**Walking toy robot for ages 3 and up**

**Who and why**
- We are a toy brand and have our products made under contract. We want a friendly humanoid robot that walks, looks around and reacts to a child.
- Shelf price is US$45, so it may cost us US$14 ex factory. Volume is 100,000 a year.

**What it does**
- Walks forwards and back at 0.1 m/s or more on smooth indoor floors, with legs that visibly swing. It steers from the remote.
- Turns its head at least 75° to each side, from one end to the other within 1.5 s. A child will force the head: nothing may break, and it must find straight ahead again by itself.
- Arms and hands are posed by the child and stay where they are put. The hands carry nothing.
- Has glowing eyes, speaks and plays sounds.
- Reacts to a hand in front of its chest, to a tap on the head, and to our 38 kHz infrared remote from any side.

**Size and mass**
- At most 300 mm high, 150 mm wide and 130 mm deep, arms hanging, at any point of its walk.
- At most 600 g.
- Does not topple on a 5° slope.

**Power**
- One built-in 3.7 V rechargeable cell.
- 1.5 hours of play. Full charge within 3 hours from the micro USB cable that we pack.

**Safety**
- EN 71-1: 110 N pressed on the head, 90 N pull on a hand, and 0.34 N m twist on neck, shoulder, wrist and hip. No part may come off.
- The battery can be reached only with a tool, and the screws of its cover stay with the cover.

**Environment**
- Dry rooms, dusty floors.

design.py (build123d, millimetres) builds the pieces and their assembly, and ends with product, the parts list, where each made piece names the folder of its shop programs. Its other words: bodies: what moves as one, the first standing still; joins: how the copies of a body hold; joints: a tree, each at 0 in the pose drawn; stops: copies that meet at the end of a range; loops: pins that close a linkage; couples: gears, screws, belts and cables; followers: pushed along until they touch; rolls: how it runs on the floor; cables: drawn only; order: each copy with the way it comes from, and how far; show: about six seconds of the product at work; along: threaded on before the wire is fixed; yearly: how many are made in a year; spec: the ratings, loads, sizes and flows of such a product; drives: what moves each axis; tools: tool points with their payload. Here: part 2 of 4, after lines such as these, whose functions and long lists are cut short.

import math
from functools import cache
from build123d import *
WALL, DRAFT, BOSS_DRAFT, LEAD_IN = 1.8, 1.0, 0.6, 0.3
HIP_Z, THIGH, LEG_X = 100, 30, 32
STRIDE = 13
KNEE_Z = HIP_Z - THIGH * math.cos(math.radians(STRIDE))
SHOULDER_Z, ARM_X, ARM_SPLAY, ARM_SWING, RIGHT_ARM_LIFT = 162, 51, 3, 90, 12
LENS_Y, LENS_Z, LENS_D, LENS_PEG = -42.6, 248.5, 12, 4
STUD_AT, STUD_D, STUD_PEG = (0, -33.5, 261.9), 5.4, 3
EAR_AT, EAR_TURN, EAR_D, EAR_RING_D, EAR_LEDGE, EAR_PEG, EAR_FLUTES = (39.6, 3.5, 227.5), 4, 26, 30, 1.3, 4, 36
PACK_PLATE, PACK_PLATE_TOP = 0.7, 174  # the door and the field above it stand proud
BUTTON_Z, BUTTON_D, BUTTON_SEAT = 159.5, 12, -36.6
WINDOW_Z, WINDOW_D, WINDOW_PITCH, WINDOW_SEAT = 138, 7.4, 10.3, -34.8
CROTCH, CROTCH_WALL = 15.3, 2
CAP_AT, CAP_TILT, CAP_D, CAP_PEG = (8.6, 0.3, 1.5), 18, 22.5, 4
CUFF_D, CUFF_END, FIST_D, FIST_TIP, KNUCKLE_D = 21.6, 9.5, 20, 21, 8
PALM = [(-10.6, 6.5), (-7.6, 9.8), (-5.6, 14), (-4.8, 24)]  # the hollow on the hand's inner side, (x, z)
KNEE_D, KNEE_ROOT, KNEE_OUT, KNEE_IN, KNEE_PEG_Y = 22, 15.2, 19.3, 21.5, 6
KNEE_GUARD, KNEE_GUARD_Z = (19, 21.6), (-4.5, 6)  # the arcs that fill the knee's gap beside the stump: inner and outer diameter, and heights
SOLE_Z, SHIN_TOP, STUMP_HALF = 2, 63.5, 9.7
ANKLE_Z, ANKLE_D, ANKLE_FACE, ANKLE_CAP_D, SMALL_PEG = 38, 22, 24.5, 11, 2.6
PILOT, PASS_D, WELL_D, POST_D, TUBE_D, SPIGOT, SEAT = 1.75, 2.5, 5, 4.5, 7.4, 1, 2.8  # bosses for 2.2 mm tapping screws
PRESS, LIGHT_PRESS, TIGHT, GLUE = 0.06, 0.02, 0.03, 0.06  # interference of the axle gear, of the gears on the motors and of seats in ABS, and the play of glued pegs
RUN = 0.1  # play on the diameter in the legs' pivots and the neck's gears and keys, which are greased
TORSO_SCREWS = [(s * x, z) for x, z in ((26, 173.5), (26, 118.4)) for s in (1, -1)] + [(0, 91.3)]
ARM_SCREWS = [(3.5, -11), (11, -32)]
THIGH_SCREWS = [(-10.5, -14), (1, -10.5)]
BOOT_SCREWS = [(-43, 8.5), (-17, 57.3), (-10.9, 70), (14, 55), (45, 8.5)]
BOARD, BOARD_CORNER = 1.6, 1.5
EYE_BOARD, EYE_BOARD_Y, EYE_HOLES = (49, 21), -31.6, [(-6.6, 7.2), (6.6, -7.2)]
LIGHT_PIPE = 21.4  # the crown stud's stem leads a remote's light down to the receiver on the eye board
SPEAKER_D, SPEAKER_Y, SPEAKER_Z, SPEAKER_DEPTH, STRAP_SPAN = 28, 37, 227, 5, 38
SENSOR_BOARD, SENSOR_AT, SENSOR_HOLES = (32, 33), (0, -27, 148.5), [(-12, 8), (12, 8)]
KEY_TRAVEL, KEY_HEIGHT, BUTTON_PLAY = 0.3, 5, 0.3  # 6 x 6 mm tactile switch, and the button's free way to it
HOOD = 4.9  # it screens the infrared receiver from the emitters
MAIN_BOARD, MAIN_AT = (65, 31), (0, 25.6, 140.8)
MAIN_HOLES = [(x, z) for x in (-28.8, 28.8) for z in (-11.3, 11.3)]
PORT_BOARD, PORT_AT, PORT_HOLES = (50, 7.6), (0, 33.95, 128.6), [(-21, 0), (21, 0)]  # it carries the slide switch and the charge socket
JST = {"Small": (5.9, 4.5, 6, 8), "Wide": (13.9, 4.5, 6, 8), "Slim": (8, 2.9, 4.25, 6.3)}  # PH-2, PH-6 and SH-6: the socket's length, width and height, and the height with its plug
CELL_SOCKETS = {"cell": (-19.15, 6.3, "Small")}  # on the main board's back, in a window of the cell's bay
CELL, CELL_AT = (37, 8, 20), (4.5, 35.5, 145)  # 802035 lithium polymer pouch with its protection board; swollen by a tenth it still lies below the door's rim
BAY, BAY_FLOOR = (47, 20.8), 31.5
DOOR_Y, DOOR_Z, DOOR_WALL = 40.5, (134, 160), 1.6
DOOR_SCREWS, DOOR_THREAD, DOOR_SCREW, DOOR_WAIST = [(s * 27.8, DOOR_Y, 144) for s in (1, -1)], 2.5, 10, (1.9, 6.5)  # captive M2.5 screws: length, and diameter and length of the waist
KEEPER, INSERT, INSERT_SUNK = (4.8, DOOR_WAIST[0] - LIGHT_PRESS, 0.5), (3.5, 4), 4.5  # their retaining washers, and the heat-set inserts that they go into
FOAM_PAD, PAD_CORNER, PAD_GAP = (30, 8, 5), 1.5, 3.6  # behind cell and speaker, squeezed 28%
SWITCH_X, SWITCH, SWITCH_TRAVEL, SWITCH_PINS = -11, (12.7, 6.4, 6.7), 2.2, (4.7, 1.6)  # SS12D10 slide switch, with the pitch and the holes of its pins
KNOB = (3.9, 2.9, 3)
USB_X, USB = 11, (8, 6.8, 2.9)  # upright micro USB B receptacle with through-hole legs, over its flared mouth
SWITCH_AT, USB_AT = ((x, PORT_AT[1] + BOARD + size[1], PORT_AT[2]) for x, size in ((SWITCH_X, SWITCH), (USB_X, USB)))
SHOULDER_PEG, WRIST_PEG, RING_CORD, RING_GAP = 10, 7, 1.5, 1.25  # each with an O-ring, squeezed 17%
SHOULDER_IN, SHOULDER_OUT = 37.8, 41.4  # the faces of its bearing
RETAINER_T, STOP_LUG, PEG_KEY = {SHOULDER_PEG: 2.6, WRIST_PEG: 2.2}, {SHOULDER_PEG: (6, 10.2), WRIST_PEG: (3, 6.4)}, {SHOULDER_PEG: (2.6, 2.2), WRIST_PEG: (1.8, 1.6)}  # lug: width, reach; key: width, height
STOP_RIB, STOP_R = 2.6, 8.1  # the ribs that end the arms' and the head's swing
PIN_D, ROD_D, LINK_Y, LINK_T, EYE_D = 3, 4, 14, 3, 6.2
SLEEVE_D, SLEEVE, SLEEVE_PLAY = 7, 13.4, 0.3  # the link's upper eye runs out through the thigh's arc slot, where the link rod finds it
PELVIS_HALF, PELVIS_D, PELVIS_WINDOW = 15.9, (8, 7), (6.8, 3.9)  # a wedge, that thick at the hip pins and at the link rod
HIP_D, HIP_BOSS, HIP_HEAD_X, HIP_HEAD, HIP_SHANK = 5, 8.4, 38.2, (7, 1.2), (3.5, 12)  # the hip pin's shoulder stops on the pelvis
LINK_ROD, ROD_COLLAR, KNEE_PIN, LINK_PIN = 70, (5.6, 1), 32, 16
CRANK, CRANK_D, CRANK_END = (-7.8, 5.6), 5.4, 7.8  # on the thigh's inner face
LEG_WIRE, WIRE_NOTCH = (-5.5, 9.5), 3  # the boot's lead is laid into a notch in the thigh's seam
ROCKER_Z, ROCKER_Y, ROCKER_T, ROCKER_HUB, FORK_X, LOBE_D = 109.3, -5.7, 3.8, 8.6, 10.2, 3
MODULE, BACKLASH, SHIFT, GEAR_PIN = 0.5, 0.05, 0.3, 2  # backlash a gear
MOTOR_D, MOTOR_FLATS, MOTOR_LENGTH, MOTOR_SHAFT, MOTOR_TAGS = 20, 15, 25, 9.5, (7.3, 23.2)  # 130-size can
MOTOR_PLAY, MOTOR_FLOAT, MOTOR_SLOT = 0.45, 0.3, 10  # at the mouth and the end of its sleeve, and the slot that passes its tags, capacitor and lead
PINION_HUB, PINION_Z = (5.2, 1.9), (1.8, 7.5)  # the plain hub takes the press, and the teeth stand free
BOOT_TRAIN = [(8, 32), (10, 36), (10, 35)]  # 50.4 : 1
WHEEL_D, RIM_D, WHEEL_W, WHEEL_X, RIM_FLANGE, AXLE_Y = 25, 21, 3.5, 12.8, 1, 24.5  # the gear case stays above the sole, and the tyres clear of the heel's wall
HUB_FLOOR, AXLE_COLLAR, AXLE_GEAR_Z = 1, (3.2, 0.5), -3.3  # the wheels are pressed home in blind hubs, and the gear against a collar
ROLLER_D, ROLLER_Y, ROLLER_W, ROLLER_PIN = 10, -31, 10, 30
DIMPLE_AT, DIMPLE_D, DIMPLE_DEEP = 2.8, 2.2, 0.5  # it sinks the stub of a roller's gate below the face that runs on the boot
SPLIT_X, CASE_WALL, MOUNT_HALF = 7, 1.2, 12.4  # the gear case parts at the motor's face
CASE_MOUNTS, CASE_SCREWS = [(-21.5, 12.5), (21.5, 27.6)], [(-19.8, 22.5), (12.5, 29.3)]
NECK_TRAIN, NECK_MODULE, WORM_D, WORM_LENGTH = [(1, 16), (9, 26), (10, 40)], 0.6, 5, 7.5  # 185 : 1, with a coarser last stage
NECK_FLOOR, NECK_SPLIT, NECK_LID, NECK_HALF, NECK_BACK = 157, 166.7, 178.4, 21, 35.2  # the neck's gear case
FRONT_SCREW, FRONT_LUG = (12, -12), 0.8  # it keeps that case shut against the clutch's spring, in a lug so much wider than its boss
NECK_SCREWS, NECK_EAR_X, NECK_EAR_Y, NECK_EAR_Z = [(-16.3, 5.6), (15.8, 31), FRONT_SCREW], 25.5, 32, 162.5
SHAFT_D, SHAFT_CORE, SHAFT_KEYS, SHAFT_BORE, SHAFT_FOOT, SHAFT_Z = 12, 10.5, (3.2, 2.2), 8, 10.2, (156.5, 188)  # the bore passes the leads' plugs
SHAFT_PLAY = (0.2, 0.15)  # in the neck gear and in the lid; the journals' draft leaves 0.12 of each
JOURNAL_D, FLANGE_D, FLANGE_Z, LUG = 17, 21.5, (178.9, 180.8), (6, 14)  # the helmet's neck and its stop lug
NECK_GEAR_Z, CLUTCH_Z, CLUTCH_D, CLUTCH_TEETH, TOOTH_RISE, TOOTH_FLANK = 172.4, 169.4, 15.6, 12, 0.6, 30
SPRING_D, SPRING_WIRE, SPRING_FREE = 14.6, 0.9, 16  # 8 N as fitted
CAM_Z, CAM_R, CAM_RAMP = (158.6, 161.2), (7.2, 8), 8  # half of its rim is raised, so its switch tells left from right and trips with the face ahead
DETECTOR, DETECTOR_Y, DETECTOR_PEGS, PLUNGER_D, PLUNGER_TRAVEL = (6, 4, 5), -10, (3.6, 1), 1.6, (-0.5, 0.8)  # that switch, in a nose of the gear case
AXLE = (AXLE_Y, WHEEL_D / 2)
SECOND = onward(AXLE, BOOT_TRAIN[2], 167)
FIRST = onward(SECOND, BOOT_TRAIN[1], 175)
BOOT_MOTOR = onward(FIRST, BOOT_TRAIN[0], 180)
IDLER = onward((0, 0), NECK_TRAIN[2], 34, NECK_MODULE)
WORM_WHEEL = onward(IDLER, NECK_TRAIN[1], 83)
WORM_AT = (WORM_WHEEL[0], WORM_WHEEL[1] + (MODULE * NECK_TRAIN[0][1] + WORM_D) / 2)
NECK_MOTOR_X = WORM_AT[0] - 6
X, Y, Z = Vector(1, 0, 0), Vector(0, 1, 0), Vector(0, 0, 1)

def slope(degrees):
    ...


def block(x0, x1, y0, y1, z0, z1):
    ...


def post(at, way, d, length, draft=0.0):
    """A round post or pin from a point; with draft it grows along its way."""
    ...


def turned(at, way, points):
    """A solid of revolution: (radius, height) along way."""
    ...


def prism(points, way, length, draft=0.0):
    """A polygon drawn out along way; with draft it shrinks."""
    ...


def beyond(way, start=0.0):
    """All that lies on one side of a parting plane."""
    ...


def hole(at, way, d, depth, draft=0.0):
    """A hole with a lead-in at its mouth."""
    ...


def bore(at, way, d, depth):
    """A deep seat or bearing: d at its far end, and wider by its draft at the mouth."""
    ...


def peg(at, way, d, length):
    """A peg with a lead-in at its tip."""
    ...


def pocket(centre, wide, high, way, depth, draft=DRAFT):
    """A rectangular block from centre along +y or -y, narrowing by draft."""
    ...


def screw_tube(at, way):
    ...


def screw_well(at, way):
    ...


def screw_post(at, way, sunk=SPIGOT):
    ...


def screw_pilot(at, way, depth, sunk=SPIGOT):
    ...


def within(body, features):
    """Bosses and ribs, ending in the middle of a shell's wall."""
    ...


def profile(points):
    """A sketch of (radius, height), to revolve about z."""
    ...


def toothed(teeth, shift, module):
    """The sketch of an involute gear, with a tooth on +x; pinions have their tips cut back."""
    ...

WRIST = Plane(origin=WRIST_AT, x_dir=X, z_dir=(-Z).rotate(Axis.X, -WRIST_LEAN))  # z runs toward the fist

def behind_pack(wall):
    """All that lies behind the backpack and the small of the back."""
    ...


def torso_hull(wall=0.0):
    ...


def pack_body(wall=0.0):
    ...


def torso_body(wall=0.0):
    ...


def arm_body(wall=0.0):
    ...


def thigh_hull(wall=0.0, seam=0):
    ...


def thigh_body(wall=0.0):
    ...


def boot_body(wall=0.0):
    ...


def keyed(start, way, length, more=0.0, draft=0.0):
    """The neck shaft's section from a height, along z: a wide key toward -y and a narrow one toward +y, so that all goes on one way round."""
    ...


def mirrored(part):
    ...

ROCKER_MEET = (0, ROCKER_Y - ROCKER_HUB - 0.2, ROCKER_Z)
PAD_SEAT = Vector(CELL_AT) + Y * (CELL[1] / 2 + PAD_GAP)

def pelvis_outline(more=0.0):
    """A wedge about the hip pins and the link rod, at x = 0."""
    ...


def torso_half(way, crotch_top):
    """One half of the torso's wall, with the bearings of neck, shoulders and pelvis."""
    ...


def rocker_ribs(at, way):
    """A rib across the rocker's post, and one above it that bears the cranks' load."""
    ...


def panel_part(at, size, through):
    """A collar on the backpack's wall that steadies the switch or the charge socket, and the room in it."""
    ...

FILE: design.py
def insert_hole(at):
    """The room for a door screw's washer, and below it the seat of its insert."""
    r, (seat, deep), tip = KEEPER[0] / 2 + 0.2, INSERT, DOOR_SCREW - DOOR_WALL + 0.7
    return turned(at, -Y, [(0, -0.5), (r + 0.06, -0.5), (r, INSERT_SUNK), (seat / 2, INSERT_SUNK), (seat / 2, INSERT_SUNK + deep), (DOOR_THREAD / 2 + 0.15, INSERT_SUNK + deep), (DOOR_THREAD / 2 + 0.15, tip), (0, tip)])


@cache
def make_torso_back():
    x0, y0, z0 = MAIN_AT
    board_posts = [(x0 + x, y0, z0 + z) for x, z in MAIN_HOLES]
    port_posts = [Vector(PORT_AT) + Vector(x, BOARD, z) for x, z in PORT_HOLES]
    neck_posts = [(s * NECK_EAR_X, NECK_EAR_Y, NECK_EAR_Z) for s in (1, -1)]
    meets = [(x, 0, z) for x, z in TORSO_SCREWS] + [ROCKER_MEET]
    fittings = [panel_part(SWITCH_AT, SWITCH, 0), panel_part(USB_AT, USB, 3)]
    (socket_x, socket_z, kind), = CELL_SOCKETS.values()
    inside = [
        *(screw_tube(at, -Y) for at in meets), *(screw_post(at, Y, 0) for at in board_posts + port_posts + neck_posts), *(post(Vector(at) - Y * (DOOR_SCREW + 0.3), Y, TUBE_D, 12, BOSS_DRAFT) for at in DOOR_SCREWS),
        rocker_ribs((0, ROCKER_Y + 0.2, ROCKER_Z), Y),  # the rocker's shoulder
        *(pocket((s * (LUG[1] - STOP_RIB / 2), LUG[0] / 2, FLANGE_Z[1] + 0.7), STOP_RIB, 4.6, Y, 45, -BOSS_DRAFT) for s in (1, -1)),  # the head's stops
        *(collar for collar, _ in fittings),
    ]
    with BuildPart() as torso:
        add(torso_half(Y, HIP_Z + 16))
        add(within(torso_body(WALL / 2), inside))
        add([pocket((CELL_AT[0] - CELL[0] / 2 - 1.3, BAY_FLOOR - 0.3, CELL_AT[2] + k * 3.5), 1.6, 1.4, Y, 6) for k in (1, -1)])  # the cell lies between these ribs and the bay's end
        add([screw_well(at, -Y) for at in meets], mode=Mode.SUBTRACT)
        add([screw_pilot(at, Y, deep, 0) for posts, deep in ((board_posts, 12), (neck_posts, 8), (port_posts, 6)) for at in posts], mode=Mode.SUBTRACT)
        add([insert_hole(at) for at in DOOR_SCREWS], mode=Mode.SUBTRACT)
        add([room for _, room in fittings], mode=Mode.SUBTRACT)
        add(pocket(Vector(SWITCH_AT) - Y, KNOB[0] + SWITCH_TRAVEL + 0.6, KNOB[1] + 0.6, Y, 6, 0), mode=Mode.SUBTRACT)
        add(pocket((x0 + socket_x, BAY_FLOOR + 0.5, z0 + socket_z), JST[kind][1] + 1, JST[kind][0] + 1, -Y, 2.5, 0), mode=Mode.SUBTRACT)  # the window for the cell's socket
    return torso.part


@cache
def make_battery_door():
    (low, high), r = DOOR_Z, DOOR_THREAD / 2 + 0.15
    room = torso_hull(DOOR_WALL) - behind_pack(DOOR_WALL - PACK_PLATE)
    bosses = [post((x, y, z), Y, TUBE_D + 0.4, 8, DRAFT) + pocket((x + math.copysign(5, x), y, z), 8, TUBE_D - 1, Y, 8, -DRAFT) for x, y, z in DOOR_SCREWS]
    with BuildPart() as door:
        add(pack_body())
        add(pocket((0, DOOR_Y, (low + high) / 2), 90, high - low - 0.4, Y, 12, DRAFT), mode=Mode.INTERSECT)
        add(room & pocket((0, DOOR_Y - 1, (low + high) / 2), 90, high - low - 2.6, Y, 12, DRAFT), mode=Mode.SUBTRACT)
        add(within(torso_hull(DOOR_WALL / 2) - behind_pack(0), [pocket(PAD_SEAT, FOAM_PAD[0] + 1, FOAM_PAD[1] + 0.4, Y, 3), *bosses]))
        add([turned(at, Y, [(0, -1), (r, -1), (r, DOOR_WALL), (DOOR_THREAD + 0.25, DOOR_WALL), (DOOR_THREAD + 0.35, 8), (0, 8)]) for at in DOOR_SCREWS], mode=Mode.SUBTRACT)
    return door.part


# ---------------------------------------------------------------- arms
SHOULDER_END = SHOULDER_IN - RING_GAP - ARM_X  # where the peg ends, from the arm's middle


def key_slot(peg_d):
    """The slot across a peg's end that takes its retainer's key."""
    wide, high = PEG_KEY[peg_d]
    return block(-peg_d / 2 - 0.2, peg_d / 2 + 0.2, -wide / 2 - 0.06, wide / 2 + 0.06, -0.5, high + 0.15) + post((0, 0, -0.5), Z, PASS_D + 0.5, high + 0.65)


def wrist_bore():
    return WRIST * post((0, 0, -WALL - 1), Z, WRIST_PEG + 0.3, WALL + 2)


def arm_half(way):
    with BuildPart() as half:
        add(arm_body())
        add(beyond(-way), mode=Mode.SUBTRACT)
        add(arm_body(WALL), mode=Mode.SUBTRACT)
        add(wrist_bore(), mode=Mode.SUBTRACT)
    return half.part


@cache
def make_left_arm_outer():
    start, low = STOP_LUG[WRIST_PEG][0] / 2, -WALL - RING_GAP - RETAINER_T[WRIST_PEG] - 0.1
    stops = [prism([(start, s * y, z) for y, z in ((5, low), (10, low), (10, 0.4 - WALL), (5, 0.4 - WALL))], X, 8, -BOSS_DRAFT) for s in (1, -1)]
    with BuildPart() as arm:
        add(arm_half(X))
        add(within(arm_body(WALL / 2), [screw_post((0, y, z), X) for y, z in ARM_SCREWS]))
        add(within(arm_body(WALL / 2), [WRIST * stop for stop in stops]))  # the hand's stops
        add([screw_pilot((0, y, z), X, 8.5) for y, z in ARM_SCREWS], mode=Mode.SUBTRACT)
        add(post(Vector(CAP_AT) - X * 4, X, CAP_PEG, 8), mode=Mode.SUBTRACT)
    return arm.part


@cache
def make_left_arm_inner():
    r, face = SHOULDER_PEG / 2, ARM_X - SHOULDER_OUT
    with BuildPart() as arm:
        add(arm_half(-X))
        add(turned((0, 0, 0), -X, [(0, face - 1.6), (r + 2.5, face - 1.6), (r + 2.5, face), (r + 0.03, face), (r - 0.03, -SHOULDER_END - LEAD_IN), (r - LEAD_IN, -SHOULDER_END), (0, -SHOULDER_END)]))
        add(within(arm_body(WALL / 2), [screw_tube((0, y, z), X) for y, z in ARM_SCREWS]))
        add([*(screw_well((0, y, z), X) for y, z in ARM_SCREWS), hole((SHOULDER_END, 0, 0), X, PILOT, 9), Plane((SHOULDER_END, 0, 0), x_dir=Y, z_dir=X) * key_slot(SHOULDER_PEG)], mode=Mode.SUBTRACT)
    return arm.part


@cache
def make_right_arm_outer():
    return mirrored(make_left_arm_outer())


@cache
def make_right_arm_inner():
    return mirrored(make_left_arm_inner())


@cache
def make_shoulder_cap():
    """It leans on the shoulder, and its peg lies along z."""
    r, lean = CAP_D / 2, Rot(-CAP_TILT, 0, 0)
    with BuildPart() as cap:
        revolve(lean * domed(r, 0.6, 3.2, [(r, 0), (r - 2.6, 0), (6, 1), (3.5, 1.6), (0, 1.6)]), Axis.Z.located(lean))
        add(peg((0, 0, 3), -Z, CAP_PEG - GLUE, 6) & lean * post((0, 0, 2.2), -Z, CAP_D, 10))
    return cap.part


def fist(less):
    r, start = FIST_D / 2 - less, CUFF_END - 1
    dome = Edge.make_spline([(r, 0, start), (r - 0.7, 0, 14), (r - 3.3, 0, 18.6 - less * 0.7), (0, 0, FIST_TIP - less)], [(-0.04, 0, 1), (-1, 0, 0)])
    return Solid.revolve(Face(Wire([dome, *Wire.make_polygon([(0, 0, FIST_TIP - less), (0, 0, start), (r, 0, start)], close=False).edges()])), 360, Axis.Z).rotate(Axis.Z, 170)


def palm(wall=0.0):
    outline = [(x + wall, -13, z - wall * 0.8) for x, z in PALM]
    return prism([*outline, (-14, -13, outline[-1][2]), (-14, -13, outline[0][2] - 0.5)], Y, 26)


@cache
def make_hand():
    """A curled mitten with its cuff; the peg inside turns in the forearm."""
    r, inside, end, rim = CUFF_D / 2, FIST_D / 2 - 1.9, -WALL - RING_GAP, 0.05
    with BuildPart() as room:
        add([fist(1.9), post((0, 0, CUFF_END - 0.5), -Z, 2 * inside + 0.1, CUFF_END, 1.5)])
        add([palm(1.7), block(-9, -3, -9, 9, PALM[1][1], 24)], mode=Mode.SUBTRACT)
    with BuildPart() as hand:
        add(fist(0))
        add([prism([(-12, y - 0.6, 11), (-12, y + 0.6, 11), (-12, y + 0.9, 23), (-12, y - 0.9, 23)], X, 24) - fist(0.6) for y in (-4.6, 0, 4.6)], mode=Mode.SUBTRACT)  # between the fingers
        revolve(profile([(0, rim), (r + 0.15, rim), (r + 0.1, 3.4), (r - 0.25, 3.7), (r - 0.35, CUFF_END - 0.3), (r - 0.9, CUFF_END), (0, CUFF_END)]), Axis.Z)
        add(turned((r - 0.9, 0, rim), X, [(0, -0.1), (0.5, -0.1), (KNUCKLE_D / 2, 0.05), (KNUCKLE_D / 2, 1.8), (KNUCKLE_D / 2 - 0.5, 2.3), (0.5, 2.5), (0, 2.5)]))  # the stud on the cuff
        add([palm(), room.part], mode=Mode.SUBTRACT)
        add(within(fist(1) + post((0, 0, end), Z, 12, 14), [turned((0, 0, end), Z, [(0, 0), (WRIST_PEG / 2 - LEAD_IN, 0), (WRIST_PEG / 2 - 0.02, LEAD_IN), (WRIST_PEG / 2 + 0.22, 25), (0, 25)])]))
        add([screw_pilot((0, 0, end), Z, 19, 0), Pos(0, 0, end) * key_slot(WRIST_PEG)], mode=Mode.SUBTRACT)
    return hand.part


# ---------------------------------------------------------------- legs
def swung(point, degrees):
    """A (y, z) of the thigh after a swing about the hip."""
    return tuple(Vector(0, *point).rotate(Axis.X, degrees))[1:]


def sleeve_slot():
    """The link's sleeve runs in it, and meets its ends, which are the leg's stops."""
    reach = STRIDE - math.degrees((SLEEVE_PLAY - 0.02) / LINK_Y)
    with BuildPart() as slot:
        with BuildSketch(Plane.YZ.offset(-LINK_T / 2)):
            SlotArc(Edge.make_three_point_arc(*(swung((LINK_Y, 0), a) for a in (-reach, 0, reach))), SLEEVE_D + 2 * SLEEVE_PLAY)
        extrude(amount=-SLEEVE - 2, taper=BOSS_DRAFT)
    return slot.part


def wire_notch():
    y, z = LEG_WIRE
    return prism([(1, y + a * WIRE_NOTCH / 2, z + b * 3.5) for a, b in ((-1, -1), (1, -1), (1, 1), (-1, 1))], -X, WIRE_NOTCH + 1, DRAFT)


def knee_guards(start, way):
    """Two arcs about the knee, drawn out along way."""
    (inner, outer), band = KNEE_GUARD, [start + Vector(0, y, KNEE_GUARD_Z[k]) for y, k in ((-15, 0), (15, 0), (15, 1), (-15, 1))]
    return ((post(start, way, outer, 8, DRAFT) - post(start, way, inner, 8, -DRAFT)) & prism(band, way, 8, -DRAFT)).solids()


def thigh_half(way):
    knee, side = Vector(0, 0, -THIGH), STUMP_HALF + 0.25
    with BuildPart() as half:
        add(thigh_body())
        add(beyond(-way), mode=Mode.SUBTRACT)
        add(thigh_body(WALL), mode=Mode.SUBTRACT)
        add(within(thigh_body(WALL / 2), [post((0, 0, 0), way, HIP_BOSS, 20, DRAFT), post(knee + way * side, way, EYE_D, 14, BOSS_DRAFT).rotate(Axis(knee, way), 100)]))
        add(within(thigh_hull(WALL / 2), knee_guards(knee + way * side, way)))
        add(bore(knee + way * side, way, PIN_D + 0.02, KNEE_PIN / 2 + 0.2 - side), mode=Mode.SUBTRACT)
    return half.part


@cache
def make_left_thigh_outer():
    seat, r = HIP_HEAD_X - LEG_X - 0.15, HIP_HEAD[0] / 2 + 0.25
    with BuildPart() as thigh:
        add(thigh_half(X))
        add(within(thigh_body(WALL / 2), [*(screw_post((0, y, z), X) for y, z in THIGH_SCREWS), post((seat - 1.6, 0, 0), X, 2 * r + 2.4, 14, DRAFT)]))
        add([screw_pilot((0, y, z), X, 13) for y, z in THIGH_SCREWS], mode=Mode.SUBTRACT)
        add([bore((0, 0, 0), X, HIP_D + RUN, seat + 0.1), post((seat, 0, 0), X, 2 * r, 12, DRAFT)], mode=Mode.SUBTRACT)
        add([hole((KNEE_OUT, s * KNEE_PEG_Y, -THIGH), -X, SMALL_PEG, 3) for s in (1, -1)], mode=Mode.SUBTRACT)
    return thigh.part


@cache
def make_left_thigh_inner():
    face, crank = LEG_X - PELVIS_HALF - 0.1, (CRANK_END - LEG_X, *CRANK)
    with BuildPart() as thigh:
        add(thigh_half(-X))
        add(post((-face, 0, 0), X, PELVIS_D[0], 1.2))  # thrust face
        add(turned(crank, X, [(0.95, 9.4), (1.1, 0), (CRANK_D / 2 - LEAD_IN, 0), (CRANK_D / 2 - 0.03, LEAD_IN), (CRANK_D / 2 + 0.1, 14), (0, 14), (0, 9.4)]) - thigh_body(WALL / 2))  # crank pin
        add(within(thigh_body(WALL / 2), [screw_tube((0, y, z), X) for y, z in THIGH_SCREWS]))
        add([*(screw_well((0, y, z), X) for y, z in THIGH_SCREWS), bore((0, 0, 0), -X, HIP_D + RUN, face + 0.1)], mode=Mode.SUBTRACT)
        add([sleeve_slot(), wire_notch()], mode=Mode.SUBTRACT)
        add(turned((-KNEE_IN, 0, -THIGH), X, [(0, -1), (6.8, -1), (6, 0.6), (0, 0.6)]), mode=Mode.SUBTRACT)
    return thigh.part


@cache
def make_right_thigh_outer():
    return mirrored(make_left_thigh_outer())


@cache
def make_right_thigh_inner():
    return mirrored(make_left_thigh_inner())


def sole_windows(way):
    """The openings for wheels and rollers."""
    spans = ((AXLE_Y - 12.5, AXLE_Y + 10.5, WHEEL_X + WHEEL_W + 0.5), (ROLLER_Y - 5.8, ROLLER_Y + 5.8, ROLLER_W + 0.3))
    return [prism([(-way.X, y, z) for y, z in ((a, 0), (b, 0), (b, 4.6), (a, 4.6))], way, wide + 1, DRAFT) for a, b, wide in spans]


def knee_scallop(way):
    return post(way * (KNEE_ROOT - 0.3) + Z * KNEE_Z, way, KNEE_D + 0.9, 6, 2)


def link_slot(way):
    """The link's way through the back of the stump."""
    return prism([(-way.X, y, z) for y, z in ((LINK_Y - 5, KNEE_Z - EYE_D / 2 - 0.5), (20, KNEE_Z - EYE_D / 2 - 0.5), (20, 81), (LINK_Y - 5, 81))], way, 1 + LINK_T / 2 + 0.15, DRAFT)


def boot_half(way):
    knee, link, roller = Z * KNEE_Z, Vector(0, LINK_Y, KNEE_Z), Vector(0, ROLLER_Y, ROLLER_D / 2)
    mounts = [way * (MOUNT_HALF + 0.05) + Vector(0, y, z) for y, z in CASE_MOUNTS]
    bosses = [post(knee, way, EYE_D + 0.2, 12, BOSS_DRAFT), post(link + way * (LINK_T / 2 + 0.15), way, EYE_D, 12, BOSS_DRAFT), post(roller + way * (ROLLER_W + 0.3), way, 4.4, 20, BOSS_DRAFT), *(post(at, way, 4.2, 16, BOSS_DRAFT) for at in mounts)]
    with BuildPart() as half:
        add(boot_body())
        add(beyond(-way), mode=Mode.SUBTRACT)
        add(boot_body(WALL), mode=Mode.SUBTRACT)
        add([*sole_windows(way), knee_scallop(way), link_slot(way)], mode=Mode.SUBTRACT)
        add(within(boot_body(WALL / 2), bosses))
        add([peg(at + way, -way, PIN_D - 0.1, 4) for at in mounts])
        add([bore(knee, way, PIN_D + RUN, STUMP_HALF + 0.1), bore(link + way * (LINK_T / 2 + 0.15), way, PIN_D + 0.02, LINK_PIN / 2 - LINK_T / 2)], mode=Mode.SUBTRACT)
        add(bore(roller + way * (ROLLER_W + 0.3), way, GEAR_PIN + 0.02, ROLLER_PIN / 2 - ROLLER_W - 0.1), mode=Mode.SUBTRACT)
        add(turned(way * ANKLE_FACE + Z * ANKLE_Z, -way, [(0, -1), (ANKLE_CAP_D / 2 + 0.5, -1), (ANKLE_CAP_D / 2 + 0.15, 0.7), (0, 0.7)]), mode=Mode.SUBTRACT)
    return half.part


@cache
def make_left_boot_outer():
    with BuildPart() as boot:
        add(boot_half(X))
        add(within(boot_body(WALL / 2), [screw_post((0, y, z), X) for y, z in BOOT_SCREWS]))
        add([screw_pilot((0, y, z), X, 8.5 if z > SHIN_TOP else 12) for y, z in BOOT_SCREWS], mode=Mode.SUBTRACT)
        add(hole((ANKLE_FACE - 0.7, 0, ANKLE_Z), -X, SMALL_PEG, 3), mode=Mode.SUBTRACT)
    return boot.part


@cache
def make_left_boot_inner():
    with BuildPart() as boot:
        add(boot_half(-X))
        add(within(boot_body(WALL / 2), [screw_tube((0, y, z), X) for y, z in BOOT_SCREWS]))
        add([screw_well((0, y, z), X) for y, z in BOOT_SCREWS], mode=Mode.SUBTRACT)
    return boot.part


@cache
def make_right_boot_outer():
    return mirrored(make_left_boot_outer())


@cache
def make_right_boot_inner():
    return mirrored(make_left_boot_inner())


# ---------------------------------------------------------------- trim
def stem(d, length):
    """The end of a profile: a peg below z = 0, with its lead-in."""
    return [(d / 2, 0), (d / 2, LEAD_IN - length), (d / 2 - LEAD_IN, -length), (0, -length)]


def dome(r, rim, crown, steps=6):
    """Points of a shallow arc, from the axis at crown out to radius r at rim."""
    big = (r * r + (crown - rim) ** 2) / (2 * (crown - rim))
    return [(r * k / steps, crown - big + math.sqrt(big * big - (r * k / steps) ** 2)) for k in range(steps + 1)]


def domed(r, rim, crown, rest):
    """A sketch to revolve: a shallow arc, and the points that lead from its rim back to the axis."""
    arc = Edge.make_three_point_arc(*((x, 0, h) for x, h in dome(r, rim, crown, 2)))
    return Face(Wire([arc, *Wire.make_polygon([(x, 0, h) for x, h in [(r, rim), *rest, (0, crown)]], close=False).edges()]))


@cache
def make_forehead_lens():
    r = LENS_D / 2
    with BuildPart() as lens:
        revolve(domed(2, 1.2, 1.8, [(2.4, 1.2), (2.6, 1.9), (3.5, 1.9), (3.8, 1), (4.6, 1), (5, 2.2), (r - 0.3, 2.2), (r, 1.7), (r, 0), *stem(LENS_PEG - GLUE, 2.8)]), Axis.Z)
    return lens.part


@cache
def make_crown_stud():
    r, seat = (STUD_PEG - GLUE) / 2, 2.5
    tip = r - (LIGHT_PIPE - seat) * slope(BOSS_DRAFT)
    with BuildPart() as stud:
        revolve(domed(STUD_D / 2, 0.4, 1.6, [(STUD_D / 2, 0), (r, 0), (r, -seat), (tip, LEAD_IN - LIGHT_PIPE), (tip - LEAD_IN, -LIGHT_PIPE), (0, -LIGHT_PIPE)]), Axis.Z)
    return stud.part


@cache
def make_ear_ring():
    r, inner = EAR_RING_D / 2, EAR_D / 2
    with BuildPart() as ring:
        revolve(profile([(inner - 1.4, 0), (r - 0.1, 0), (r, 2.2), (r - 0.4, 2.6), (inner + 0.15, 2.8), (inner + 0.1, EAR_LEDGE), (inner - 1.4, EAR_LEDGE)]), Axis.Z)
        with PolarLocations(0, EAR_FLUTES):
            add(prism([(inner - 0.2, y, z) for y, z in ((0, 2.35), (0.6, 2.95), (-0.6, 2.95))], X, r - inner + 0.4), mode=Mode.SUBTRACT)
    return ring.part


@cache
def make_ear_disc():
    r = EAR_D / 2
    with BuildPart() as disc:
        revolve(domed(r, 2.8, 4.8, [(r, EAR_LEDGE), (r - 1.5, EAR_LEDGE), (r - 1.6, 1.7), (7, 2.7), (EAR_PEG / 2 + 0.1, 3.1), *stem(EAR_PEG - GLUE, 1.8)]), Axis.Z)
        Cylinder(EAR_PEG / 2 - 1.1, 4.6, align=(Align.CENTER, Align.CENTER, Align.CENTER), mode=Mode.SUBTRACT)
    return disc.part


@cache
def make_knee_disc():
    r = KNEE_D / 2 - 0.1
    with BuildPart() as disc:
        revolve(domed(5.2, 3.2, 3.4, [(5.5, 2.8), (5.8, 3.2), (8.3, 3), (r, 0.8), (r, 0), (r - 1.6, 0), (r - 3.2, 1.4), (0, 1.6)]), Axis.Z)
        add([peg((s * KNEE_PEG_Y, 0, 2), -Z, SMALL_PEG - GLUE, 3.9) for s in (1, -1)])
    return disc.part


@cache
def make_ankle_cap():
    with BuildPart() as cap:
        revolve(domed(ANKLE_CAP_D / 2, 0.9, 1.4, [(ANKLE_CAP_D / 2, 0), *stem(SMALL_PEG - GLUE, 2.2)]), Axis.Z)
    return cap.part


@cache
def make_power_button():
    """Its flange lies behind the chest at z = 0, and its stem just short of the key."""
    r, reach = BUTTON_D / 2 - 0.15, BUTTON_SEAT + BUTTON_PLAY - (SENSOR_AT[1] - BOARD - KEY_HEIGHT)
    with BuildPart() as button:
        revolve(domed(r - 1.1, 4.1, 4.7, [(r - 0.9, 3.8), (r - 0.6, 4.2), (r - 0.3, 4.2), (r - 0.06, 3.7), (r, 0), (r + 1.3, 0), (r + 1.3, -1.2), (r - 1.3, -1.2), (r - 1.4, 2.7), (1.4, 3.2), (1.3, reach), (0, reach)]), Axis.Z)
    return button.part


@cache
def make_chest_window():
    r = (WINDOW_D - GLUE) / 2
    with BuildPart() as window:
        revolve(domed(r - 1.1, 2.5, 3.3, [(r - 0.8, 2.9), (r - LEAD_IN, 2.9), (r, 2.5), (r, 0), (r + 1, 0), (r + 1, -1), (r - 1.2, -1), (r - 1.3, 1.3), (0, 2)]), Axis.Z)
    return window.part


@cache
def make_sensor_hood():
    with BuildPart() as hood:
        revolve(profile([(4.2, 0), (5.3, 0), (5.3, 0.8), (4.6, HOOD), (3.5, HOOD)]), Axis.Z)
    return hood.part


def retainer(peg_d):
    """It squeezes the friction ring; its key lies in the peg's slot, and its lug meets the stops."""
    thick, (lug_wide, reach), (key_wide, key_high) = RETAINER_T[peg_d], STOP_LUG[peg_d], PEG_KEY[peg_d]
    with BuildPart() as disc:
        with BuildSketch():
            Circle(reach)
            Rectangle(reach + 1, lug_wide, align=(Align.MAX, Align.CENTER), mode=Mode.INTERSECT)
            Circle(peg_d / 2 + RING_CORD - 0.1)
            Circle(PASS_D / 2, mode=Mode.SUBTRACT)
        extrude(amount=thick)
        with BuildSketch(Plane.XY.offset(thick)):
            Circle(peg_d / 2 - 0.05)
            Rectangle(peg_d, key_wide, mode=Mode.INTERSECT)
            Rectangle(PASS_D + 0.3, peg_d, mode=Mode.SUBTRACT)
        extrude(amount=key_high)
    return disc.part


@cache
def make_shoulder_retainer():
    return retainer(SHOULDER_PEG)


@cache
def make_wrist_retainer():
    return retainer(WRIST_PEG)

@cache
def make_speaker_strap():
    with BuildPart() as strap:
        with BuildSketch():
            SlotCenterToCenter(STRAP_SPAN, 7)
            with GridLocations(STRAP_SPAN, 0, 2, 1):
                Circle(PASS_D / 2, mode=Mode.SUBTRACT)
        extrude(amount=BOARD)
    return strap.part


@cache
def make_foam_pad():
    with BuildPart() as pad:
        with BuildSketch():
            RectangleRounded(*FOAM_PAD[:2], PAD_CORNER)
        extrude(amount=FOAM_PAD[2])
    return pad.part


# ---------------------------------------------------------------- leg linkage
@cache
def make_pelvis():
    """A hollow wedge across the crotch, for the hip pins and the link rod; its fin lies between the crotch's walls."""
    rear = LINK_Y + PELVIS_D[1] / 2
    with BuildPart() as pelvis:
        extrude(pelvis_outline(PELVIS_HALF * slope(BOSS_DRAFT)), PELVIS_HALF, both=True, taper=BOSS_DRAFT)
        for s in (1, -1):
            add(prism([(0, rear + y, z) for y, z in ((-0.8, -1), (1.9, -1), (1.9, 1), (-0.8, 1))], X * s, CROTCH - CROTCH_WALL - 0.1, BOSS_DRAFT))
            with BuildSketch(Plane.YZ.offset(s * PELVIS_HALF)):
                with Locations((LINK_Y / 2, 0)):
                    RectangleRounded(*PELVIS_WINDOW, 1.2)
            extrude(amount=-s * PELVIS_HALF, taper=BOSS_DRAFT, mode=Mode.SUBTRACT)
        add([hole((s * PELVIS_HALF, y, 0), X * -s, d - TIGHT, PELVIS_HALF) for s in (1, -1) for y, d in ((0, HIP_SHANK[0]), (LINK_Y, ROD_D))], mode=Mode.SUBTRACT)
    return pelvis.part


FORK_Z = HIP_Z + CRANK[1] - ROCKER_Z - 0.1
ROCK = math.degrees(math.asin(-CRANK[0] * math.sin(math.radians(STRIDE)) / FORK_X))


@cache
def make_rocker():
    """Its forks take the thighs' crank pins, so that one leg goes back as the other goes forward."""
    gape, throat = (CRANK_D + LOBE_D) / 2 / math.cos(math.radians(ROCK)) + 0.15, 6.2
    upper, lower = FORK_Z + gape, FORK_Z - gape
    with BuildPart() as rocker:
        with BuildSketch():
            Circle(TUBE_D / 2 + 1.8)
            for s in (1, -1):
                prongs = [(3, 4), (FORK_X, upper + 1.3), (FORK_X, upper - 0.9), (throat, upper - 0.6), (throat, lower + 0.6), (FORK_X, lower + 0.9), (FORK_X, lower - 1.3), (4.5, lower - 3), (2.2, lower - 1), (2, -3)]
                Polygon(*[(s * x, y) for x, y in prongs][::-s], align=None)
                with Locations((s * FORK_X, upper), (s * FORK_X, lower)):
                    Circle(LOBE_D / 2)
        extrude(amount=ROCKER_T)
        add(post((0, 0, ROCKER_T), Z, TUBE_D + 3.2, ROCKER_HUB - ROCKER_T, -DRAFT))
        add(bore((0, 0, 0), Z, TUBE_D + 0.2, ROCKER_HUB), mode=Mode.SUBTRACT)
    return rocker.part


@cache
def make_leg_link():
    eyes = ((THIGH / 2, SLEEVE_D, ROD_D), (-THIGH / 2, EYE_D, PIN_D))
    with BuildPart() as link:
        with BuildSketch():
            Rectangle(THIGH, 4)
            for x, outside, _ in eyes:
                with Locations((x, 0)):
                    Circle(outside / 2)
        extrude(amount=LINK_T)
        add(post((THIGH / 2, 0, LINK_T), Z, SLEEVE_D, SLEEVE, -BOSS_DRAFT))
        add([hole((x, 0, 0), Z, pin + RUN, LINK_T) for x, _, pin in eyes], mode=Mode.SUBTRACT)
        add(bore((THIGH / 2, 0, LINK_T + SLEEVE), -Z, ROD_D + RUN, SLEEVE), mode=Mode.SUBTRACT)
    return link.part


def hip_pin_outline():
    (head, high), (shank, long), journal = HIP_HEAD, HIP_SHANK, HIP_HEAD_X - PELVIS_HALF
    return [*((r, z - journal) for r, z in reversed(stem(shank, long))), (HIP_D / 2, -journal), (HIP_D / 2, 0), (head / 2, 0), (head / 2, high - 0.4), (head / 2 - 0.4, high), (0, high)]


@cache
def make_hip_pin():
    with BuildPart() as pin:
        revolve(profile(hip_pin_outline()), Axis.Z)
    return pin.part


def collared(d, length, lead, collar, start):
    """The (radius, height) outline of a rod with a lead-in at each end, and a collar from a height upward."""
    r, half, (across, thick) = d / 2, length / 2, collar
    return [(0, -half), (r - lead, -half), (r, lead - half), (r, start), (across / 2, start), (across / 2, start + thick), (r, start + thick), (r, half - lead), (r - lead, half), (0, half)]


ROD_OUTLINE = collared(ROD_D, LINK_ROD, LEAD_IN, ROD_COLLAR, PELVIS_HALF)
AXLE_OUTLINE = collared(GEAR_PIN, 2 * (WHEEL_X + WHEEL_W), 0.2, AXLE_COLLAR, SPLIT_X + AXLE_GEAR_Z - AXLE_COLLAR[1])


@cache
def make_link_rod():
    with BuildPart() as rod:
        revolve(profile(ROD_OUTLINE), Axis.Z)
    return rod.part


# ---------------------------------------------------------------- gears
FACE_W, PINION_W = 2.8, 4


def gear(teeth, shift, width, inside, pinion=0, modules=(MODULE, MODULE)):
    """A wheel standing on z = 0, with a pinion above it if it is a stepped gear."""
    with BuildPart() as wheel:
        extrude(toothed(teeth, shift, modules[0]), width, dir=Z)
        if pinion:
            extrude(Pos(0, 0, width) * toothed(pinion, SHIFT, modules[1]), PINION_W, dir=Z)
        add(turned((0, 0, 0), Z, [(0, 0), (inside / 2 + 0.2, 0), (inside / 2, 0.2), (inside / 2, width + PINION_W), (0, width + PINION_W)]), mode=Mode.SUBTRACT)
    return wheel.part


@cache
def make_motor_pinion():
    (across, hub), high, tight = PINION_HUB, PINION_Z[1] - PINION_Z[0], (GEAR_PIN - LIGHT_PRESS) / 2
    free = tight + LIGHT_PRESS
    with BuildPart() as pinion:
        Cylinder(across / 2, hub, align=(Align.CENTER, Align.CENTER, Align.MIN))
        extrude(Pos(0, 0, hub) * toothed(BOOT_TRAIN[0][0], SHIFT, MODULE), high - hub, dir=Z)
        revolve(profile([(0, 0), (tight + 0.2, 0), (tight, 0.2), (tight, hub), (free, hub + 0.2), (free, high), (0, high)]), Axis.Z, mode=Mode.SUBTRACT)
    return pinion.part


@cache
def make_first_gear():
    return gear(BOOT_TRAIN[0][1], -SHIFT, FACE_W, GEAR_PIN + 0.12, BOOT_TRAIN[1][0])


@cache
def make_second_gear():
    return gear(BOOT_TRAIN[1][1], -SHIFT, FACE_W, GEAR_PIN + 0.12, BOOT_TRAIN[2][0])


@cache
def make_axle_gear():
    return gear(BOOT_TRAIN[2][1], -SHIFT, 3.2, GEAR_PIN - PRESS)


@cache
def make_worm_wheel():
    return gear(NECK_TRAIN[0][1], 0, FACE_W, GEAR_PIN + RUN, NECK_TRAIN[1][0])


@cache
def make_idler_gear():
    return gear(NECK_TRAIN[1][1], -SHIFT, FACE_W, GEAR_PIN + RUN, NECK_TRAIN[2][0], (MODULE, NECK_MODULE))


def clutch_teeth(inner, outer):
    half = (TOOTH_RISE + 0.2) / slope(TOOTH_FLANK)
    ridge = prism([(inner, -half, -0.2), (inner, half, -0.2), (inner, 0, TOOTH_RISE)], X, outer - inner)
    return [ridge.rotate(Axis.Z, k * 360 / CLUTCH_TEETH) for k in range(CLUTCH_TEETH)]


@cache
def make_neck_gear():
    """It runs free on the neck shaft, and drives it through the clutch ring's teeth."""
    with BuildPart() as wheel:
        add(gear(NECK_TRAIN[2][1], -SHIFT, 3.1, SHAFT_D + SHAFT_PLAY[0], modules=(NECK_MODULE,)))
        add(clutch_teeth(SHAFT_D / 2 - 0.5, CLUTCH_D / 2), mode=Mode.SUBTRACT)
    return wheel.part


@cache
def make_clutch_ring():
    high = NECK_GEAR_Z - CLUTCH_Z
    with BuildPart() as ring:
        Cylinder(CLUTCH_D / 2, high, align=(Align.CENTER, Align.CENTER, Align.MIN))
        with Locations((0, 0, high)):
            add(clutch_teeth(SHAFT_D / 2 + 0.3, CLUTCH_D / 2 - 0.15))
        add(keyed(-1, Z, high + 3, RUN / 2), mode=Mode.SUBTRACT)
    return ring.part


@cache
def make_neck_cam():
    """Keyed to the shaft, so it keeps the head's centre when the clutch slips; the clutch's spring stands on it."""
    (low, high), thick = CAM_R, CAM_Z[1] - CAM_Z[0]
    on = lambda r, angle: Vector(r, 0).rotate(Axis.Z, angle)
    with BuildPart() as cam:
        with BuildSketch():
            with BuildLine():
                lobe = ThreePointArc(on(high, CAM_RAMP - 90), on(high, 0), on(high, 90 + 2 * CAM_RAMP))
                base = ThreePointArc(on(low, 90 + 4 * CAM_RAMP), on(low, 180), on(low, 270 - CAM_RAMP))
                Line(lobe @ 1, base @ 0)
                Line(base @ 1, lobe @ 0)
            make_face()
        extrude(amount=thick)
        add(keyed(-1, Z, thick + 2, RUN / 2 - (NECK_GEAR_Z - CAM_Z[1]) * slope(BOSS_DRAFT)), mode=Mode.SUBTRACT)
    return cam.part


@cache
def make_neck_shaft():
    """Hollow, for the head's wires; the keys below take the clutch and the cam, those above turn the helmet."""
    (low, high), r, core, collar = SHAFT_Z, SHAFT_D / 2, SHAFT_CORE / 2 - 0.1, NECK_GEAR_Z + 3.1
    seat, top, neck, foot, tip = NECK_GEAR_Z + 0.1, NECK_LID - CASE_WALL - 0.05, NECK_LID + 0.2, CAM_Z[0] + 0.2, high - 1
    slim, lean = SHAFT_CORE / 2 - (tip - neck) * slope(BOSS_DRAFT), slope(0.7)  # the journals' draft
    outline = [
        (SHAFT_BORE / 2 + 0.2, low), (SHAFT_FOOT / 2 - LEAD_IN, low), (SHAFT_FOOT / 2 - (foot - low) * lean, low + LEAD_IN), (SHAFT_FOOT / 2, foot), (core, seat), (r, seat), (r + (collar - seat) * lean, collar),
        (CLUTCH_D / 2, collar), (CLUTCH_D / 2, top), (r + (neck - top) * lean, top), (r, neck), (core, neck), (slim - 0.05, tip), (slim - 0.4, high), (SHAFT_BORE / 2 + 0.15, high), (SHAFT_BORE / 2, collar + 0.5),
    ]
    with BuildPart() as shaft:
        add([keyed(seat - collar, -Z, seat - foot, draft=BOSS_DRAFT), keyed(neck - collar, Z, tip - neck, draft=BOSS_DRAFT)])
        add(post((0, 0, low - collar), Z, SHAFT_BORE + 1, high - low), mode=Mode.SUBTRACT)
        revolve(profile([(p, z - collar) for p, z in outline]), Axis.Z)
    return shaft.part


@cache
def make_worm():
    """One start, right-handed; its groove is wide enough for the straight teeth of its wheel."""
    lead, r, half = math.pi * MODULE, WORM_D / 2, math.pi * MODULE / 4 + 0.04
    section = Face(Wire.make_polygon([(r + d, 0, s * (half + d * slope(20))) for d, s in ((-1.25 * MODULE, -1), (1.2 * MODULE, -1), (1.2 * MODULE, 1), (-1.25 * MODULE, 1))]))
    turn = Solid.sweep(section, Edge.make_helix(lead, lead, r), is_frenet=True)
    with BuildPart() as worm:
        Cylinder(r + 0.9 * MODULE, WORM_LENGTH, rotation=(0, 0, 50))
        for k in range(-3, 3):
            add(turn.moved(Pos(0, 0, k * lead)), mode=Mode.SUBTRACT)
        add(hole((0, 0, -WORM_LENGTH / 2), Z, GEAR_PIN - LIGHT_PRESS, WORM_LENGTH + 1), mode=Mode.SUBTRACT)
    return worm.part


# ---------------------------------------------------------------- boot drive: x and y are the boot's y and z, z runs outward from the motor's face
LOW_ROOM, MID_ROOM, HIGH_ROOM, FLANGE_T = 4, 4, 7.8, 1.4
GEAR_ROOMS = [(FIRST, 8.8), (SECOND, 9.8), (AXLE, 9.35)]
CASE_PIN, PIN_FEET = 12, [(FIRST, -3), (SECOND, -7.3)]  # the pins are shut in between blind holes
LID_ROOMS = [(BOOT_MOTOR, 3.1, HIGH_ROOM), (*GEAR_ROOMS[0], HIGH_ROOM), *((*room, MID_ROOM) for room in GEAR_ROOMS[1:])]  # the first centres the motor by its boss


def case_flange():
    with BuildSketch() as flange:
        Polygon(CASE_MOUNTS[0], (-12, 8.3), (10, 9), AXLE, CASE_MOUNTS[1], CASE_SCREWS[1], (-10, 25), CASE_SCREWS[0], align=None)
        offset(amount=3.2)
    return flange.sketch


def motor_pocket(more, depth):
    x, y = BOOT_MOTOR
    flats = prism([(x + a * (MOTOR_FLATS / 2 + more), y + b * MOTOR_D, 0) for a, b in ((-1, -1), (1, -1), (1, 1), (-1, 1))], -Z, depth, BOSS_DRAFT)
    return (post((x, y, 0), -Z, MOTOR_D + 2 * more, depth, -BOSS_DRAFT) & flats).solid()


def motor_slot():
    """Open from the sleeve's mouth to its end, so that the motor goes in with its tags, capacitor and lead."""
    x, y = BOOT_MOTOR
    return prism([(x + a * MOTOR_SLOT / 2, y + b, 1) for a, b in ((-1, 7), (1, 7), (1, 14), (-1, 14))], -Z, MOTOR_LENGTH + 4, BOSS_DRAFT)


@cache
def make_gear_case():
    far = MOUNT_HALF + SPLIT_X
    with BuildPart() as case:
        extrude(case_flange(), FLANGE_T, dir=-Z)
        add([post((*at, 0), -Z, 2 * r + 2, LOW_ROOM + CASE_WALL, -DRAFT) for at, r in GEAR_ROOMS[1:]])
        add(motor_pocket(MOTOR_PLAY + CASE_WALL, MOTOR_LENGTH + MOTOR_FLOAT + CASE_WALL))
        add(prism([(CASE_MOUNTS[0][0] + a, CASE_MOUNTS[0][1] + b, 0) for a, b in ((0, -0.8), (6, -0.8), (6, 0.8), (0, 0.8))], -Z, far - 1, BOSS_DRAFT))  # a web ties the front mount to the sleeve
        add([post((*at, 0), -Z, 5.9, far, -BOSS_DRAFT) for at in CASE_MOUNTS] + [post((*AXLE, 0), -Z, 5.2, far + 0.2, -BOSS_DRAFT)])
        add([post((*at, 0), -Z, POST_D, deep, -BOSS_DRAFT) for at, deep in (*((at, 7.2) for at in CASE_SCREWS), *((at, 1.2 - foot) for at, foot in PIN_FEET))])
        add([post((*at, 0), -Z, 2 * r, LOW_ROOM, -DRAFT) for at, r in GEAR_ROOMS[1:]], mode=Mode.SUBTRACT)
        add(post((*SECOND, -LOW_ROOM), Z, 4, 0.45))  # thrust face
        add([motor_pocket(MOTOR_PLAY, MOTOR_LENGTH + MOTOR_FLOAT), post((*BOOT_MOTOR, 0), -Z, 10.4, 30), motor_slot()], mode=Mode.SUBTRACT)
        add([bore((*at, 0), -Z, PIN_D + 0.03, far + 1) for at in CASE_MOUNTS] + [bore((*AXLE, -LOW_ROOM), -Z, GEAR_PIN + 0.15, far + 1 - LOW_ROOM)], mode=Mode.SUBTRACT)
        add([screw_pilot((*at, 0), -Z, 6, 0) for at in CASE_SCREWS], mode=Mode.SUBTRACT)
        add([hole((*at, top), -Z, GEAR_PIN + 0.04, top - foot) for (at, foot), top in zip(PIN_FEET, (0, 0.45 - LOW_ROOM))], mode=Mode.SUBTRACT)
    return case.part


@cache
def make_gear_case_lid():
    near, seats = MOUNT_HALF - SPLIT_X, list(zip(PIN_FEET, (HIGH_ROOM - 0.4, MID_ROOM - 0.4)))
    with BuildPart() as lid:
        extrude(case_flange(), FLANGE_T, dir=Z)
        add([post((*at, 0), Z, 2 * r + 2, high + CASE_WALL, -DRAFT) for at, r, high in LID_ROOMS])
        add([post((*at, 0), Z, 5.6, near, -BOSS_DRAFT) for at in CASE_MOUNTS] + [post((*AXLE, MID_ROOM), Z, 5, near + 0.2 - MID_ROOM)])
        add([post((*at, 0), Z, 2 * r, high, -DRAFT) for at, r, high in LID_ROOMS], mode=Mode.SUBTRACT)
        add([post((*at, start), Z, 4, foot + CASE_PIN + 0.95 - start) for (at, foot), start in seats])  # thrust faces
        add([hole((*at, near), -Z, PIN_D + 0.05, near) for at in CASE_MOUNTS] + [post((*at, 0), Z, PASS_D, FLANGE_T) for at in CASE_SCREWS], mode=Mode.SUBTRACT)
        add([hole((*at, start), Z, GEAR_PIN + 0.06, foot + CASE_PIN + 0.05 - start) for (at, foot), start in seats], mode=Mode.SUBTRACT)
        add([hole((*AXLE, MID_ROOM), Z, GEAR_PIN + 0.2, 3), hole((*BOOT_MOTOR, HIGH_ROOM), Z, 2.8, 3)], mode=Mode.SUBTRACT)
    return lid.part


@cache
def make_axle():
    with BuildPart() as axle:
        revolve(profile(AXLE_OUTLINE), Axis.Z)
    return axle.part


def spoked(d, width, hub, inside):
    """A sketch to revolve: hub and rim on a web at z = 0."""
    r, b, lean = d / 2, inside / 2, slope(BOSS_DRAFT)
    return profile([(b, 0.2), (b + 0.2, 0), (r, 0), (r - width * lean, width - LEAD_IN), (r - LEAD_IN, width), (r - 1.2, width), (r - 1.3, 1.4), (b + 1.3, 1.4), (b + 1.15, hub), (b + 0.2, hub), (b, hub - 0.2)])


@cache
def make_wheel():
    with BuildPart() as wheel:
        revolve(spoked(RIM_D, WHEEL_W, WHEEL_W, GEAR_PIN - TIGHT), Axis.Z)
        r = (GEAR_PIN - TIGHT) / 2
        revolve(profile([(0, WHEEL_W), (r, WHEEL_W), (r, WHEEL_W - 1), (r + 1.15, WHEEL_W - 1), (r + 1.15, WHEEL_W + HUB_FLOOR - LEAD_IN), (r + 1.15 - LEAD_IN, WHEEL_W + HUB_FLOOR), (0, WHEEL_W + HUB_FLOOR)]), Axis.Z)  # the axle's stop
        revolve(profile([(RIM_D / 2 - 1, 0), (RIM_D / 2 + 0.8, 0), (RIM_D / 2 + 0.8, RIM_FLANGE), (RIM_D / 2 - 1, RIM_FLANGE)]), Axis.Z)  # the tyre lies between this flange and the sole
    return wheel.part


@cache
def make_tyre():
    r, inside, wide = WHEEL_D / 2, RIM_D / 2 - 0.15, WHEEL_W - RIM_FLANGE  # stretched on its rim
    with BuildPart() as tyre:
        revolve(profile([(inside, 0), (r - 0.5, 0), (r, 0.8), (r, wide - 0.8), (r - 0.5, wide), (inside, wide)]), Axis.Z)
    return tyre.part


@cache
def make_roller():
    with BuildPart() as roller:
        revolve(spoked(ROLLER_D, 4.5, ROLLER_W, GEAR_PIN + 0.2), Axis.Z)
        add(post((DIMPLE_AT, 0, DIMPLE_DEEP), -Z, DIMPLE_D, 1, 10), mode=Mode.SUBTRACT)
    return roller.part


# ---------------------------------------------------------------- neck drive: z = 0 where its case parts
WORM_WHEEL_Z, IDLER_Z, NECK_PIN, NECK_PIN_TOP = NECK_SPLIT - FACE_W / 2, NECK_GEAR_Z - 0.6 - FACE_W, 16, NECK_LID - 1.1
DETECTOR_AT = Vector(0, DETECTOR_Y, NECK_FLOOR + CASE_WALL + DETECTOR[1] / 2)
NOSE_Y = DETECTOR_Y - DETECTOR[2] - 0.2 - CASE_WALL


def neck_body(less, way, depth, draft):
    """The gear case's outline, that much smaller, drawn out from the parting."""
    with BuildPart() as body:
        add(post((0, 0, 0), way, 2 * (14.8 - less), depth, -draft))
        for wide, end, corner in ((2 * NECK_HALF, NECK_BACK, 3.5), (DETECTOR[0] + 0.4 + 2 * CASE_WALL, NOSE_Y, 1.5)):
            with BuildSketch(Plane((0, end / 2, 0), x_dir=X, z_dir=way)):
                RectangleRounded(wide - 2 * less, abs(end) - 2 * less, corner - less)
            extrude(amount=depth, taper=draft)
    return body.part


def neck_notch():
    """The way out for the motor's leads."""
    return post((-NECK_HALF - 1, WORM_AT[1] - MOTOR_TAGS[0], 0), X, 4.6, 3)


def ear_slot(side):
    return prism([(side * NECK_EAR_X + x, NECK_EAR_Y + 1, z) for x, z in ((-1.4, 1), (1.4, 1), (1.25, NECK_EAR_Z - NECK_SPLIT - 1.25), (-1.25, NECK_EAR_Z - NECK_SPLIT - 1.25))], -Y, 4)


def nose_slot():
    """The centre switch drops in with its lead."""
    return prism([(x, NOSE_Y - 1, z) for x, z in ((-2, 1), (2, 1), (1.8, DETECTOR_AT.Z - NECK_SPLIT - 1), (-1.8, DETECTOR_AT.Z - NECK_SPLIT - 1))], Y, CASE_WALL + 1.6)


def neck_half(way, depth, pin_ends, boss):
    """A half of the neck's gear case, with the motor's cradle, bosses that end at the gears, and a lug round the front screw's boss."""
    floor, y = depth - CASE_WALL, WORM_AT[1]
    ribs = [(NECK_MOTOR_X - 21, y - 11.6), (NECK_MOTOR_X + 0.15, y - 8)]
    can = post((NECK_MOTOR_X - MOTOR_LENGTH, y, 0), X, MOTOR_D + 0.15, MOTOR_LENGTH) & block(-30, 30, 0, 50, -MOTOR_FLATS / 2 - 0.05, MOTOR_FLATS / 2 + 0.05)
    with BuildPart() as half:
        add(neck_body(0, way, depth, DRAFT))
        with BuildSketch(Plane((0, 0, 0), x_dir=(*FRONT_SCREW, 0), z_dir=way)):
            SlotCenterPoint((math.hypot(*FRONT_SCREW) / 2, 0), (0, 0), boss + FRONT_LUG)
        extrude(amount=depth, taper=DRAFT)
        add(neck_body(CASE_WALL, way, floor, BOSS_DRAFT), mode=Mode.SUBTRACT)
        add([prism([Vector(x + a, b, 0) + way * (floor + 0.3) for a, b in ((-0.1, start), (1.2, start), (1.2, NECK_BACK - 0.7), (-0.1, NECK_BACK - 0.7))], -way, floor + 0.3, BOSS_DRAFT) for x, start in ribs])
        add([can, post((NECK_MOTOR_X, y, 0), X, 6.15, 3), neck_notch()], mode=Mode.SUBTRACT)
        add([post((*at, end - NECK_SPLIT), way, 4.2, floor + 0.3 - (end - NECK_SPLIT) * way.Z, BOSS_DRAFT) for at, end in zip((WORM_WHEEL, IDLER), pin_ends)])
    return half.part


@cache
def make_neck_tray():
    depth, ends = NECK_SPLIT - NECK_FLOOR, (WORM_WHEEL_Z - 0.1, IDLER_Z - 0.1)
    with BuildPart() as tray:
        add(neck_half(-Z, depth, ends, TUBE_D))
        add([post((*at, 0), -Z, TUBE_D, depth, BOSS_DRAFT) for at in NECK_SCREWS])
        for s in (1, -1):
            add(prism([(s * x, NECK_EAR_Y - y, 0) for x, y in ((NECK_HALF - 0.7, -0.04), (NECK_EAR_X + 3.5, -0.04), (NECK_EAR_X + 3.5, 2.04), (NECK_HALF - 0.7, 2.04))], -Z, depth - 1.5, BOSS_DRAFT))
            add(ear_slot(s), mode=Mode.SUBTRACT)
        add(post((0, 0, CASE_WALL - depth), Z, SPRING_D, CAM_Z[0] - NECK_FLOOR - CASE_WALL))  # the cam's thrust face
        add([*(screw_well((*at, 0), Z) for at in NECK_SCREWS), hole((0, 0, CAM_Z[0] - NECK_SPLIT), -Z, SHAFT_FOOT + 0.15, 2), nose_slot()], mode=Mode.SUBTRACT)
        add([post((s * DETECTOR_PEGS[0] / 2, DETECTOR_Y - DETECTOR[2] / 2, -depth), Z, DETECTOR_PEGS[1] + RUN, CASE_WALL) for s in (1, -1)], mode=Mode.SUBTRACT)
        add([hole((*at, end - NECK_SPLIT), -Z, GEAR_PIN + 0.02, end - (NECK_PIN_TOP - NECK_PIN)) for at, end in zip((WORM_WHEEL, IDLER), ends)], mode=Mode.SUBTRACT)
    return tray.part


@cache
def make_neck_lid():
    depth, ends = NECK_LID - NECK_SPLIT, [z + FACE_W + PINION_W + 0.15 for z in (WORM_WHEEL_Z, IDLER_Z)]
    with BuildPart() as lid:
        add(neck_half(Z, depth, ends, POST_D))
        add([post((*at, -SPIGOT), Z, POST_D, depth + SPIGOT - 0.5, BOSS_DRAFT) for at in NECK_SCREWS])
        start = DETECTOR_AT.Z + DETECTOR[1] / 2 + 0.05 - NECK_SPLIT
        add(prism([(x, NOSE_Y + y, start) for x, y in ((-0.5, 0.6), (0.5, 0.6), (0.5, 3.4), (-0.5, 3.4))], Z, depth - 0.5 - start, -BOSS_DRAFT))  # it holds the centre switch down
        add([*(screw_pilot((*at, 0), Z, depth - 0.3) for at in NECK_SCREWS), hole((0, 0, depth - CASE_WALL), Z, SHAFT_D + SHAFT_PLAY[1], 2)], mode=Mode.SUBTRACT)
        add([hole((*at, end - NECK_SPLIT), Z, GEAR_PIN + 0.03, NECK_PIN_TOP + 0.1 - end) for at, end in zip((WORM_WHEEL, IDLER), ends)], mode=Mode.SUBTRACT)
    return lid.part


@cache
def make_clutch_spring():
    with BuildPart() as spring:
        with BuildSketch():
            Circle(SPRING_D / 2)
            Circle(SPRING_D / 2 - SPRING_WIRE, mode=Mode.SUBTRACT)
        extrude(amount=CLUTCH_Z - CAM_Z[1])
    return spring.part


# ---------------------------------------------------------------- boards, bare
def board(size, holes):
    with BuildPart() as plate:
        with BuildSketch():
            RectangleRounded(*size, BOARD_CORNER)
            with Locations(*holes):
                Circle(PASS_D / 2, mode=Mode.SUBTRACT)
        extrude(amount=BOARD)
    return plate.part


@cache
def make_main_board():
    return board(MAIN_BOARD, MAIN_HOLES)


@cache
def make_sensor_board():
    return board(SENSOR_BOARD, SENSOR_HOLES)


@cache
def make_eye_board():
    return board(EYE_BOARD, EYE_HOLES)


@cache
def make_port_board():
    pitch, drill = SWITCH_PINS
    with BuildPart() as plate:
        add(board(PORT_BOARD, PORT_HOLES))
        with Locations((SWITCH_X, 0, BOARD)), GridLocations(pitch, 0, 3, 1):
            Hole(drill / 2)
    return plate.part


# ---------------------------------------------------------------- bought parts
def revolved(points):
    with BuildPart() as part:
        revolve(profile(points), Axis.Z)
    return part.part


def boxed(wide, high, low, top, room=None):
    with BuildPart() as part:
        add(block(-wide / 2, wide / 2, -high / 2, high / 2, low, top))
        if room:
            add(room, mode=Mode.SUBTRACT)
    return part.part


@cache
def make_screw(length):
    with BuildPart() as screw:
        revolve(profile([(0, 1.83), (1.4, 1.83), (2.1, 1.06), (2.1, 0), (1.1, 0), (1.1, 1.76 - length), (0.2, -length), (0, -length)]), Axis.Z)
        add([block(-1.1, 1.1, -0.25, 0.25, 0.8, 2), block(-0.25, 0.25, -1.1, 1.1, 0.8, 2)], mode=Mode.SUBTRACT)
    return screw.part
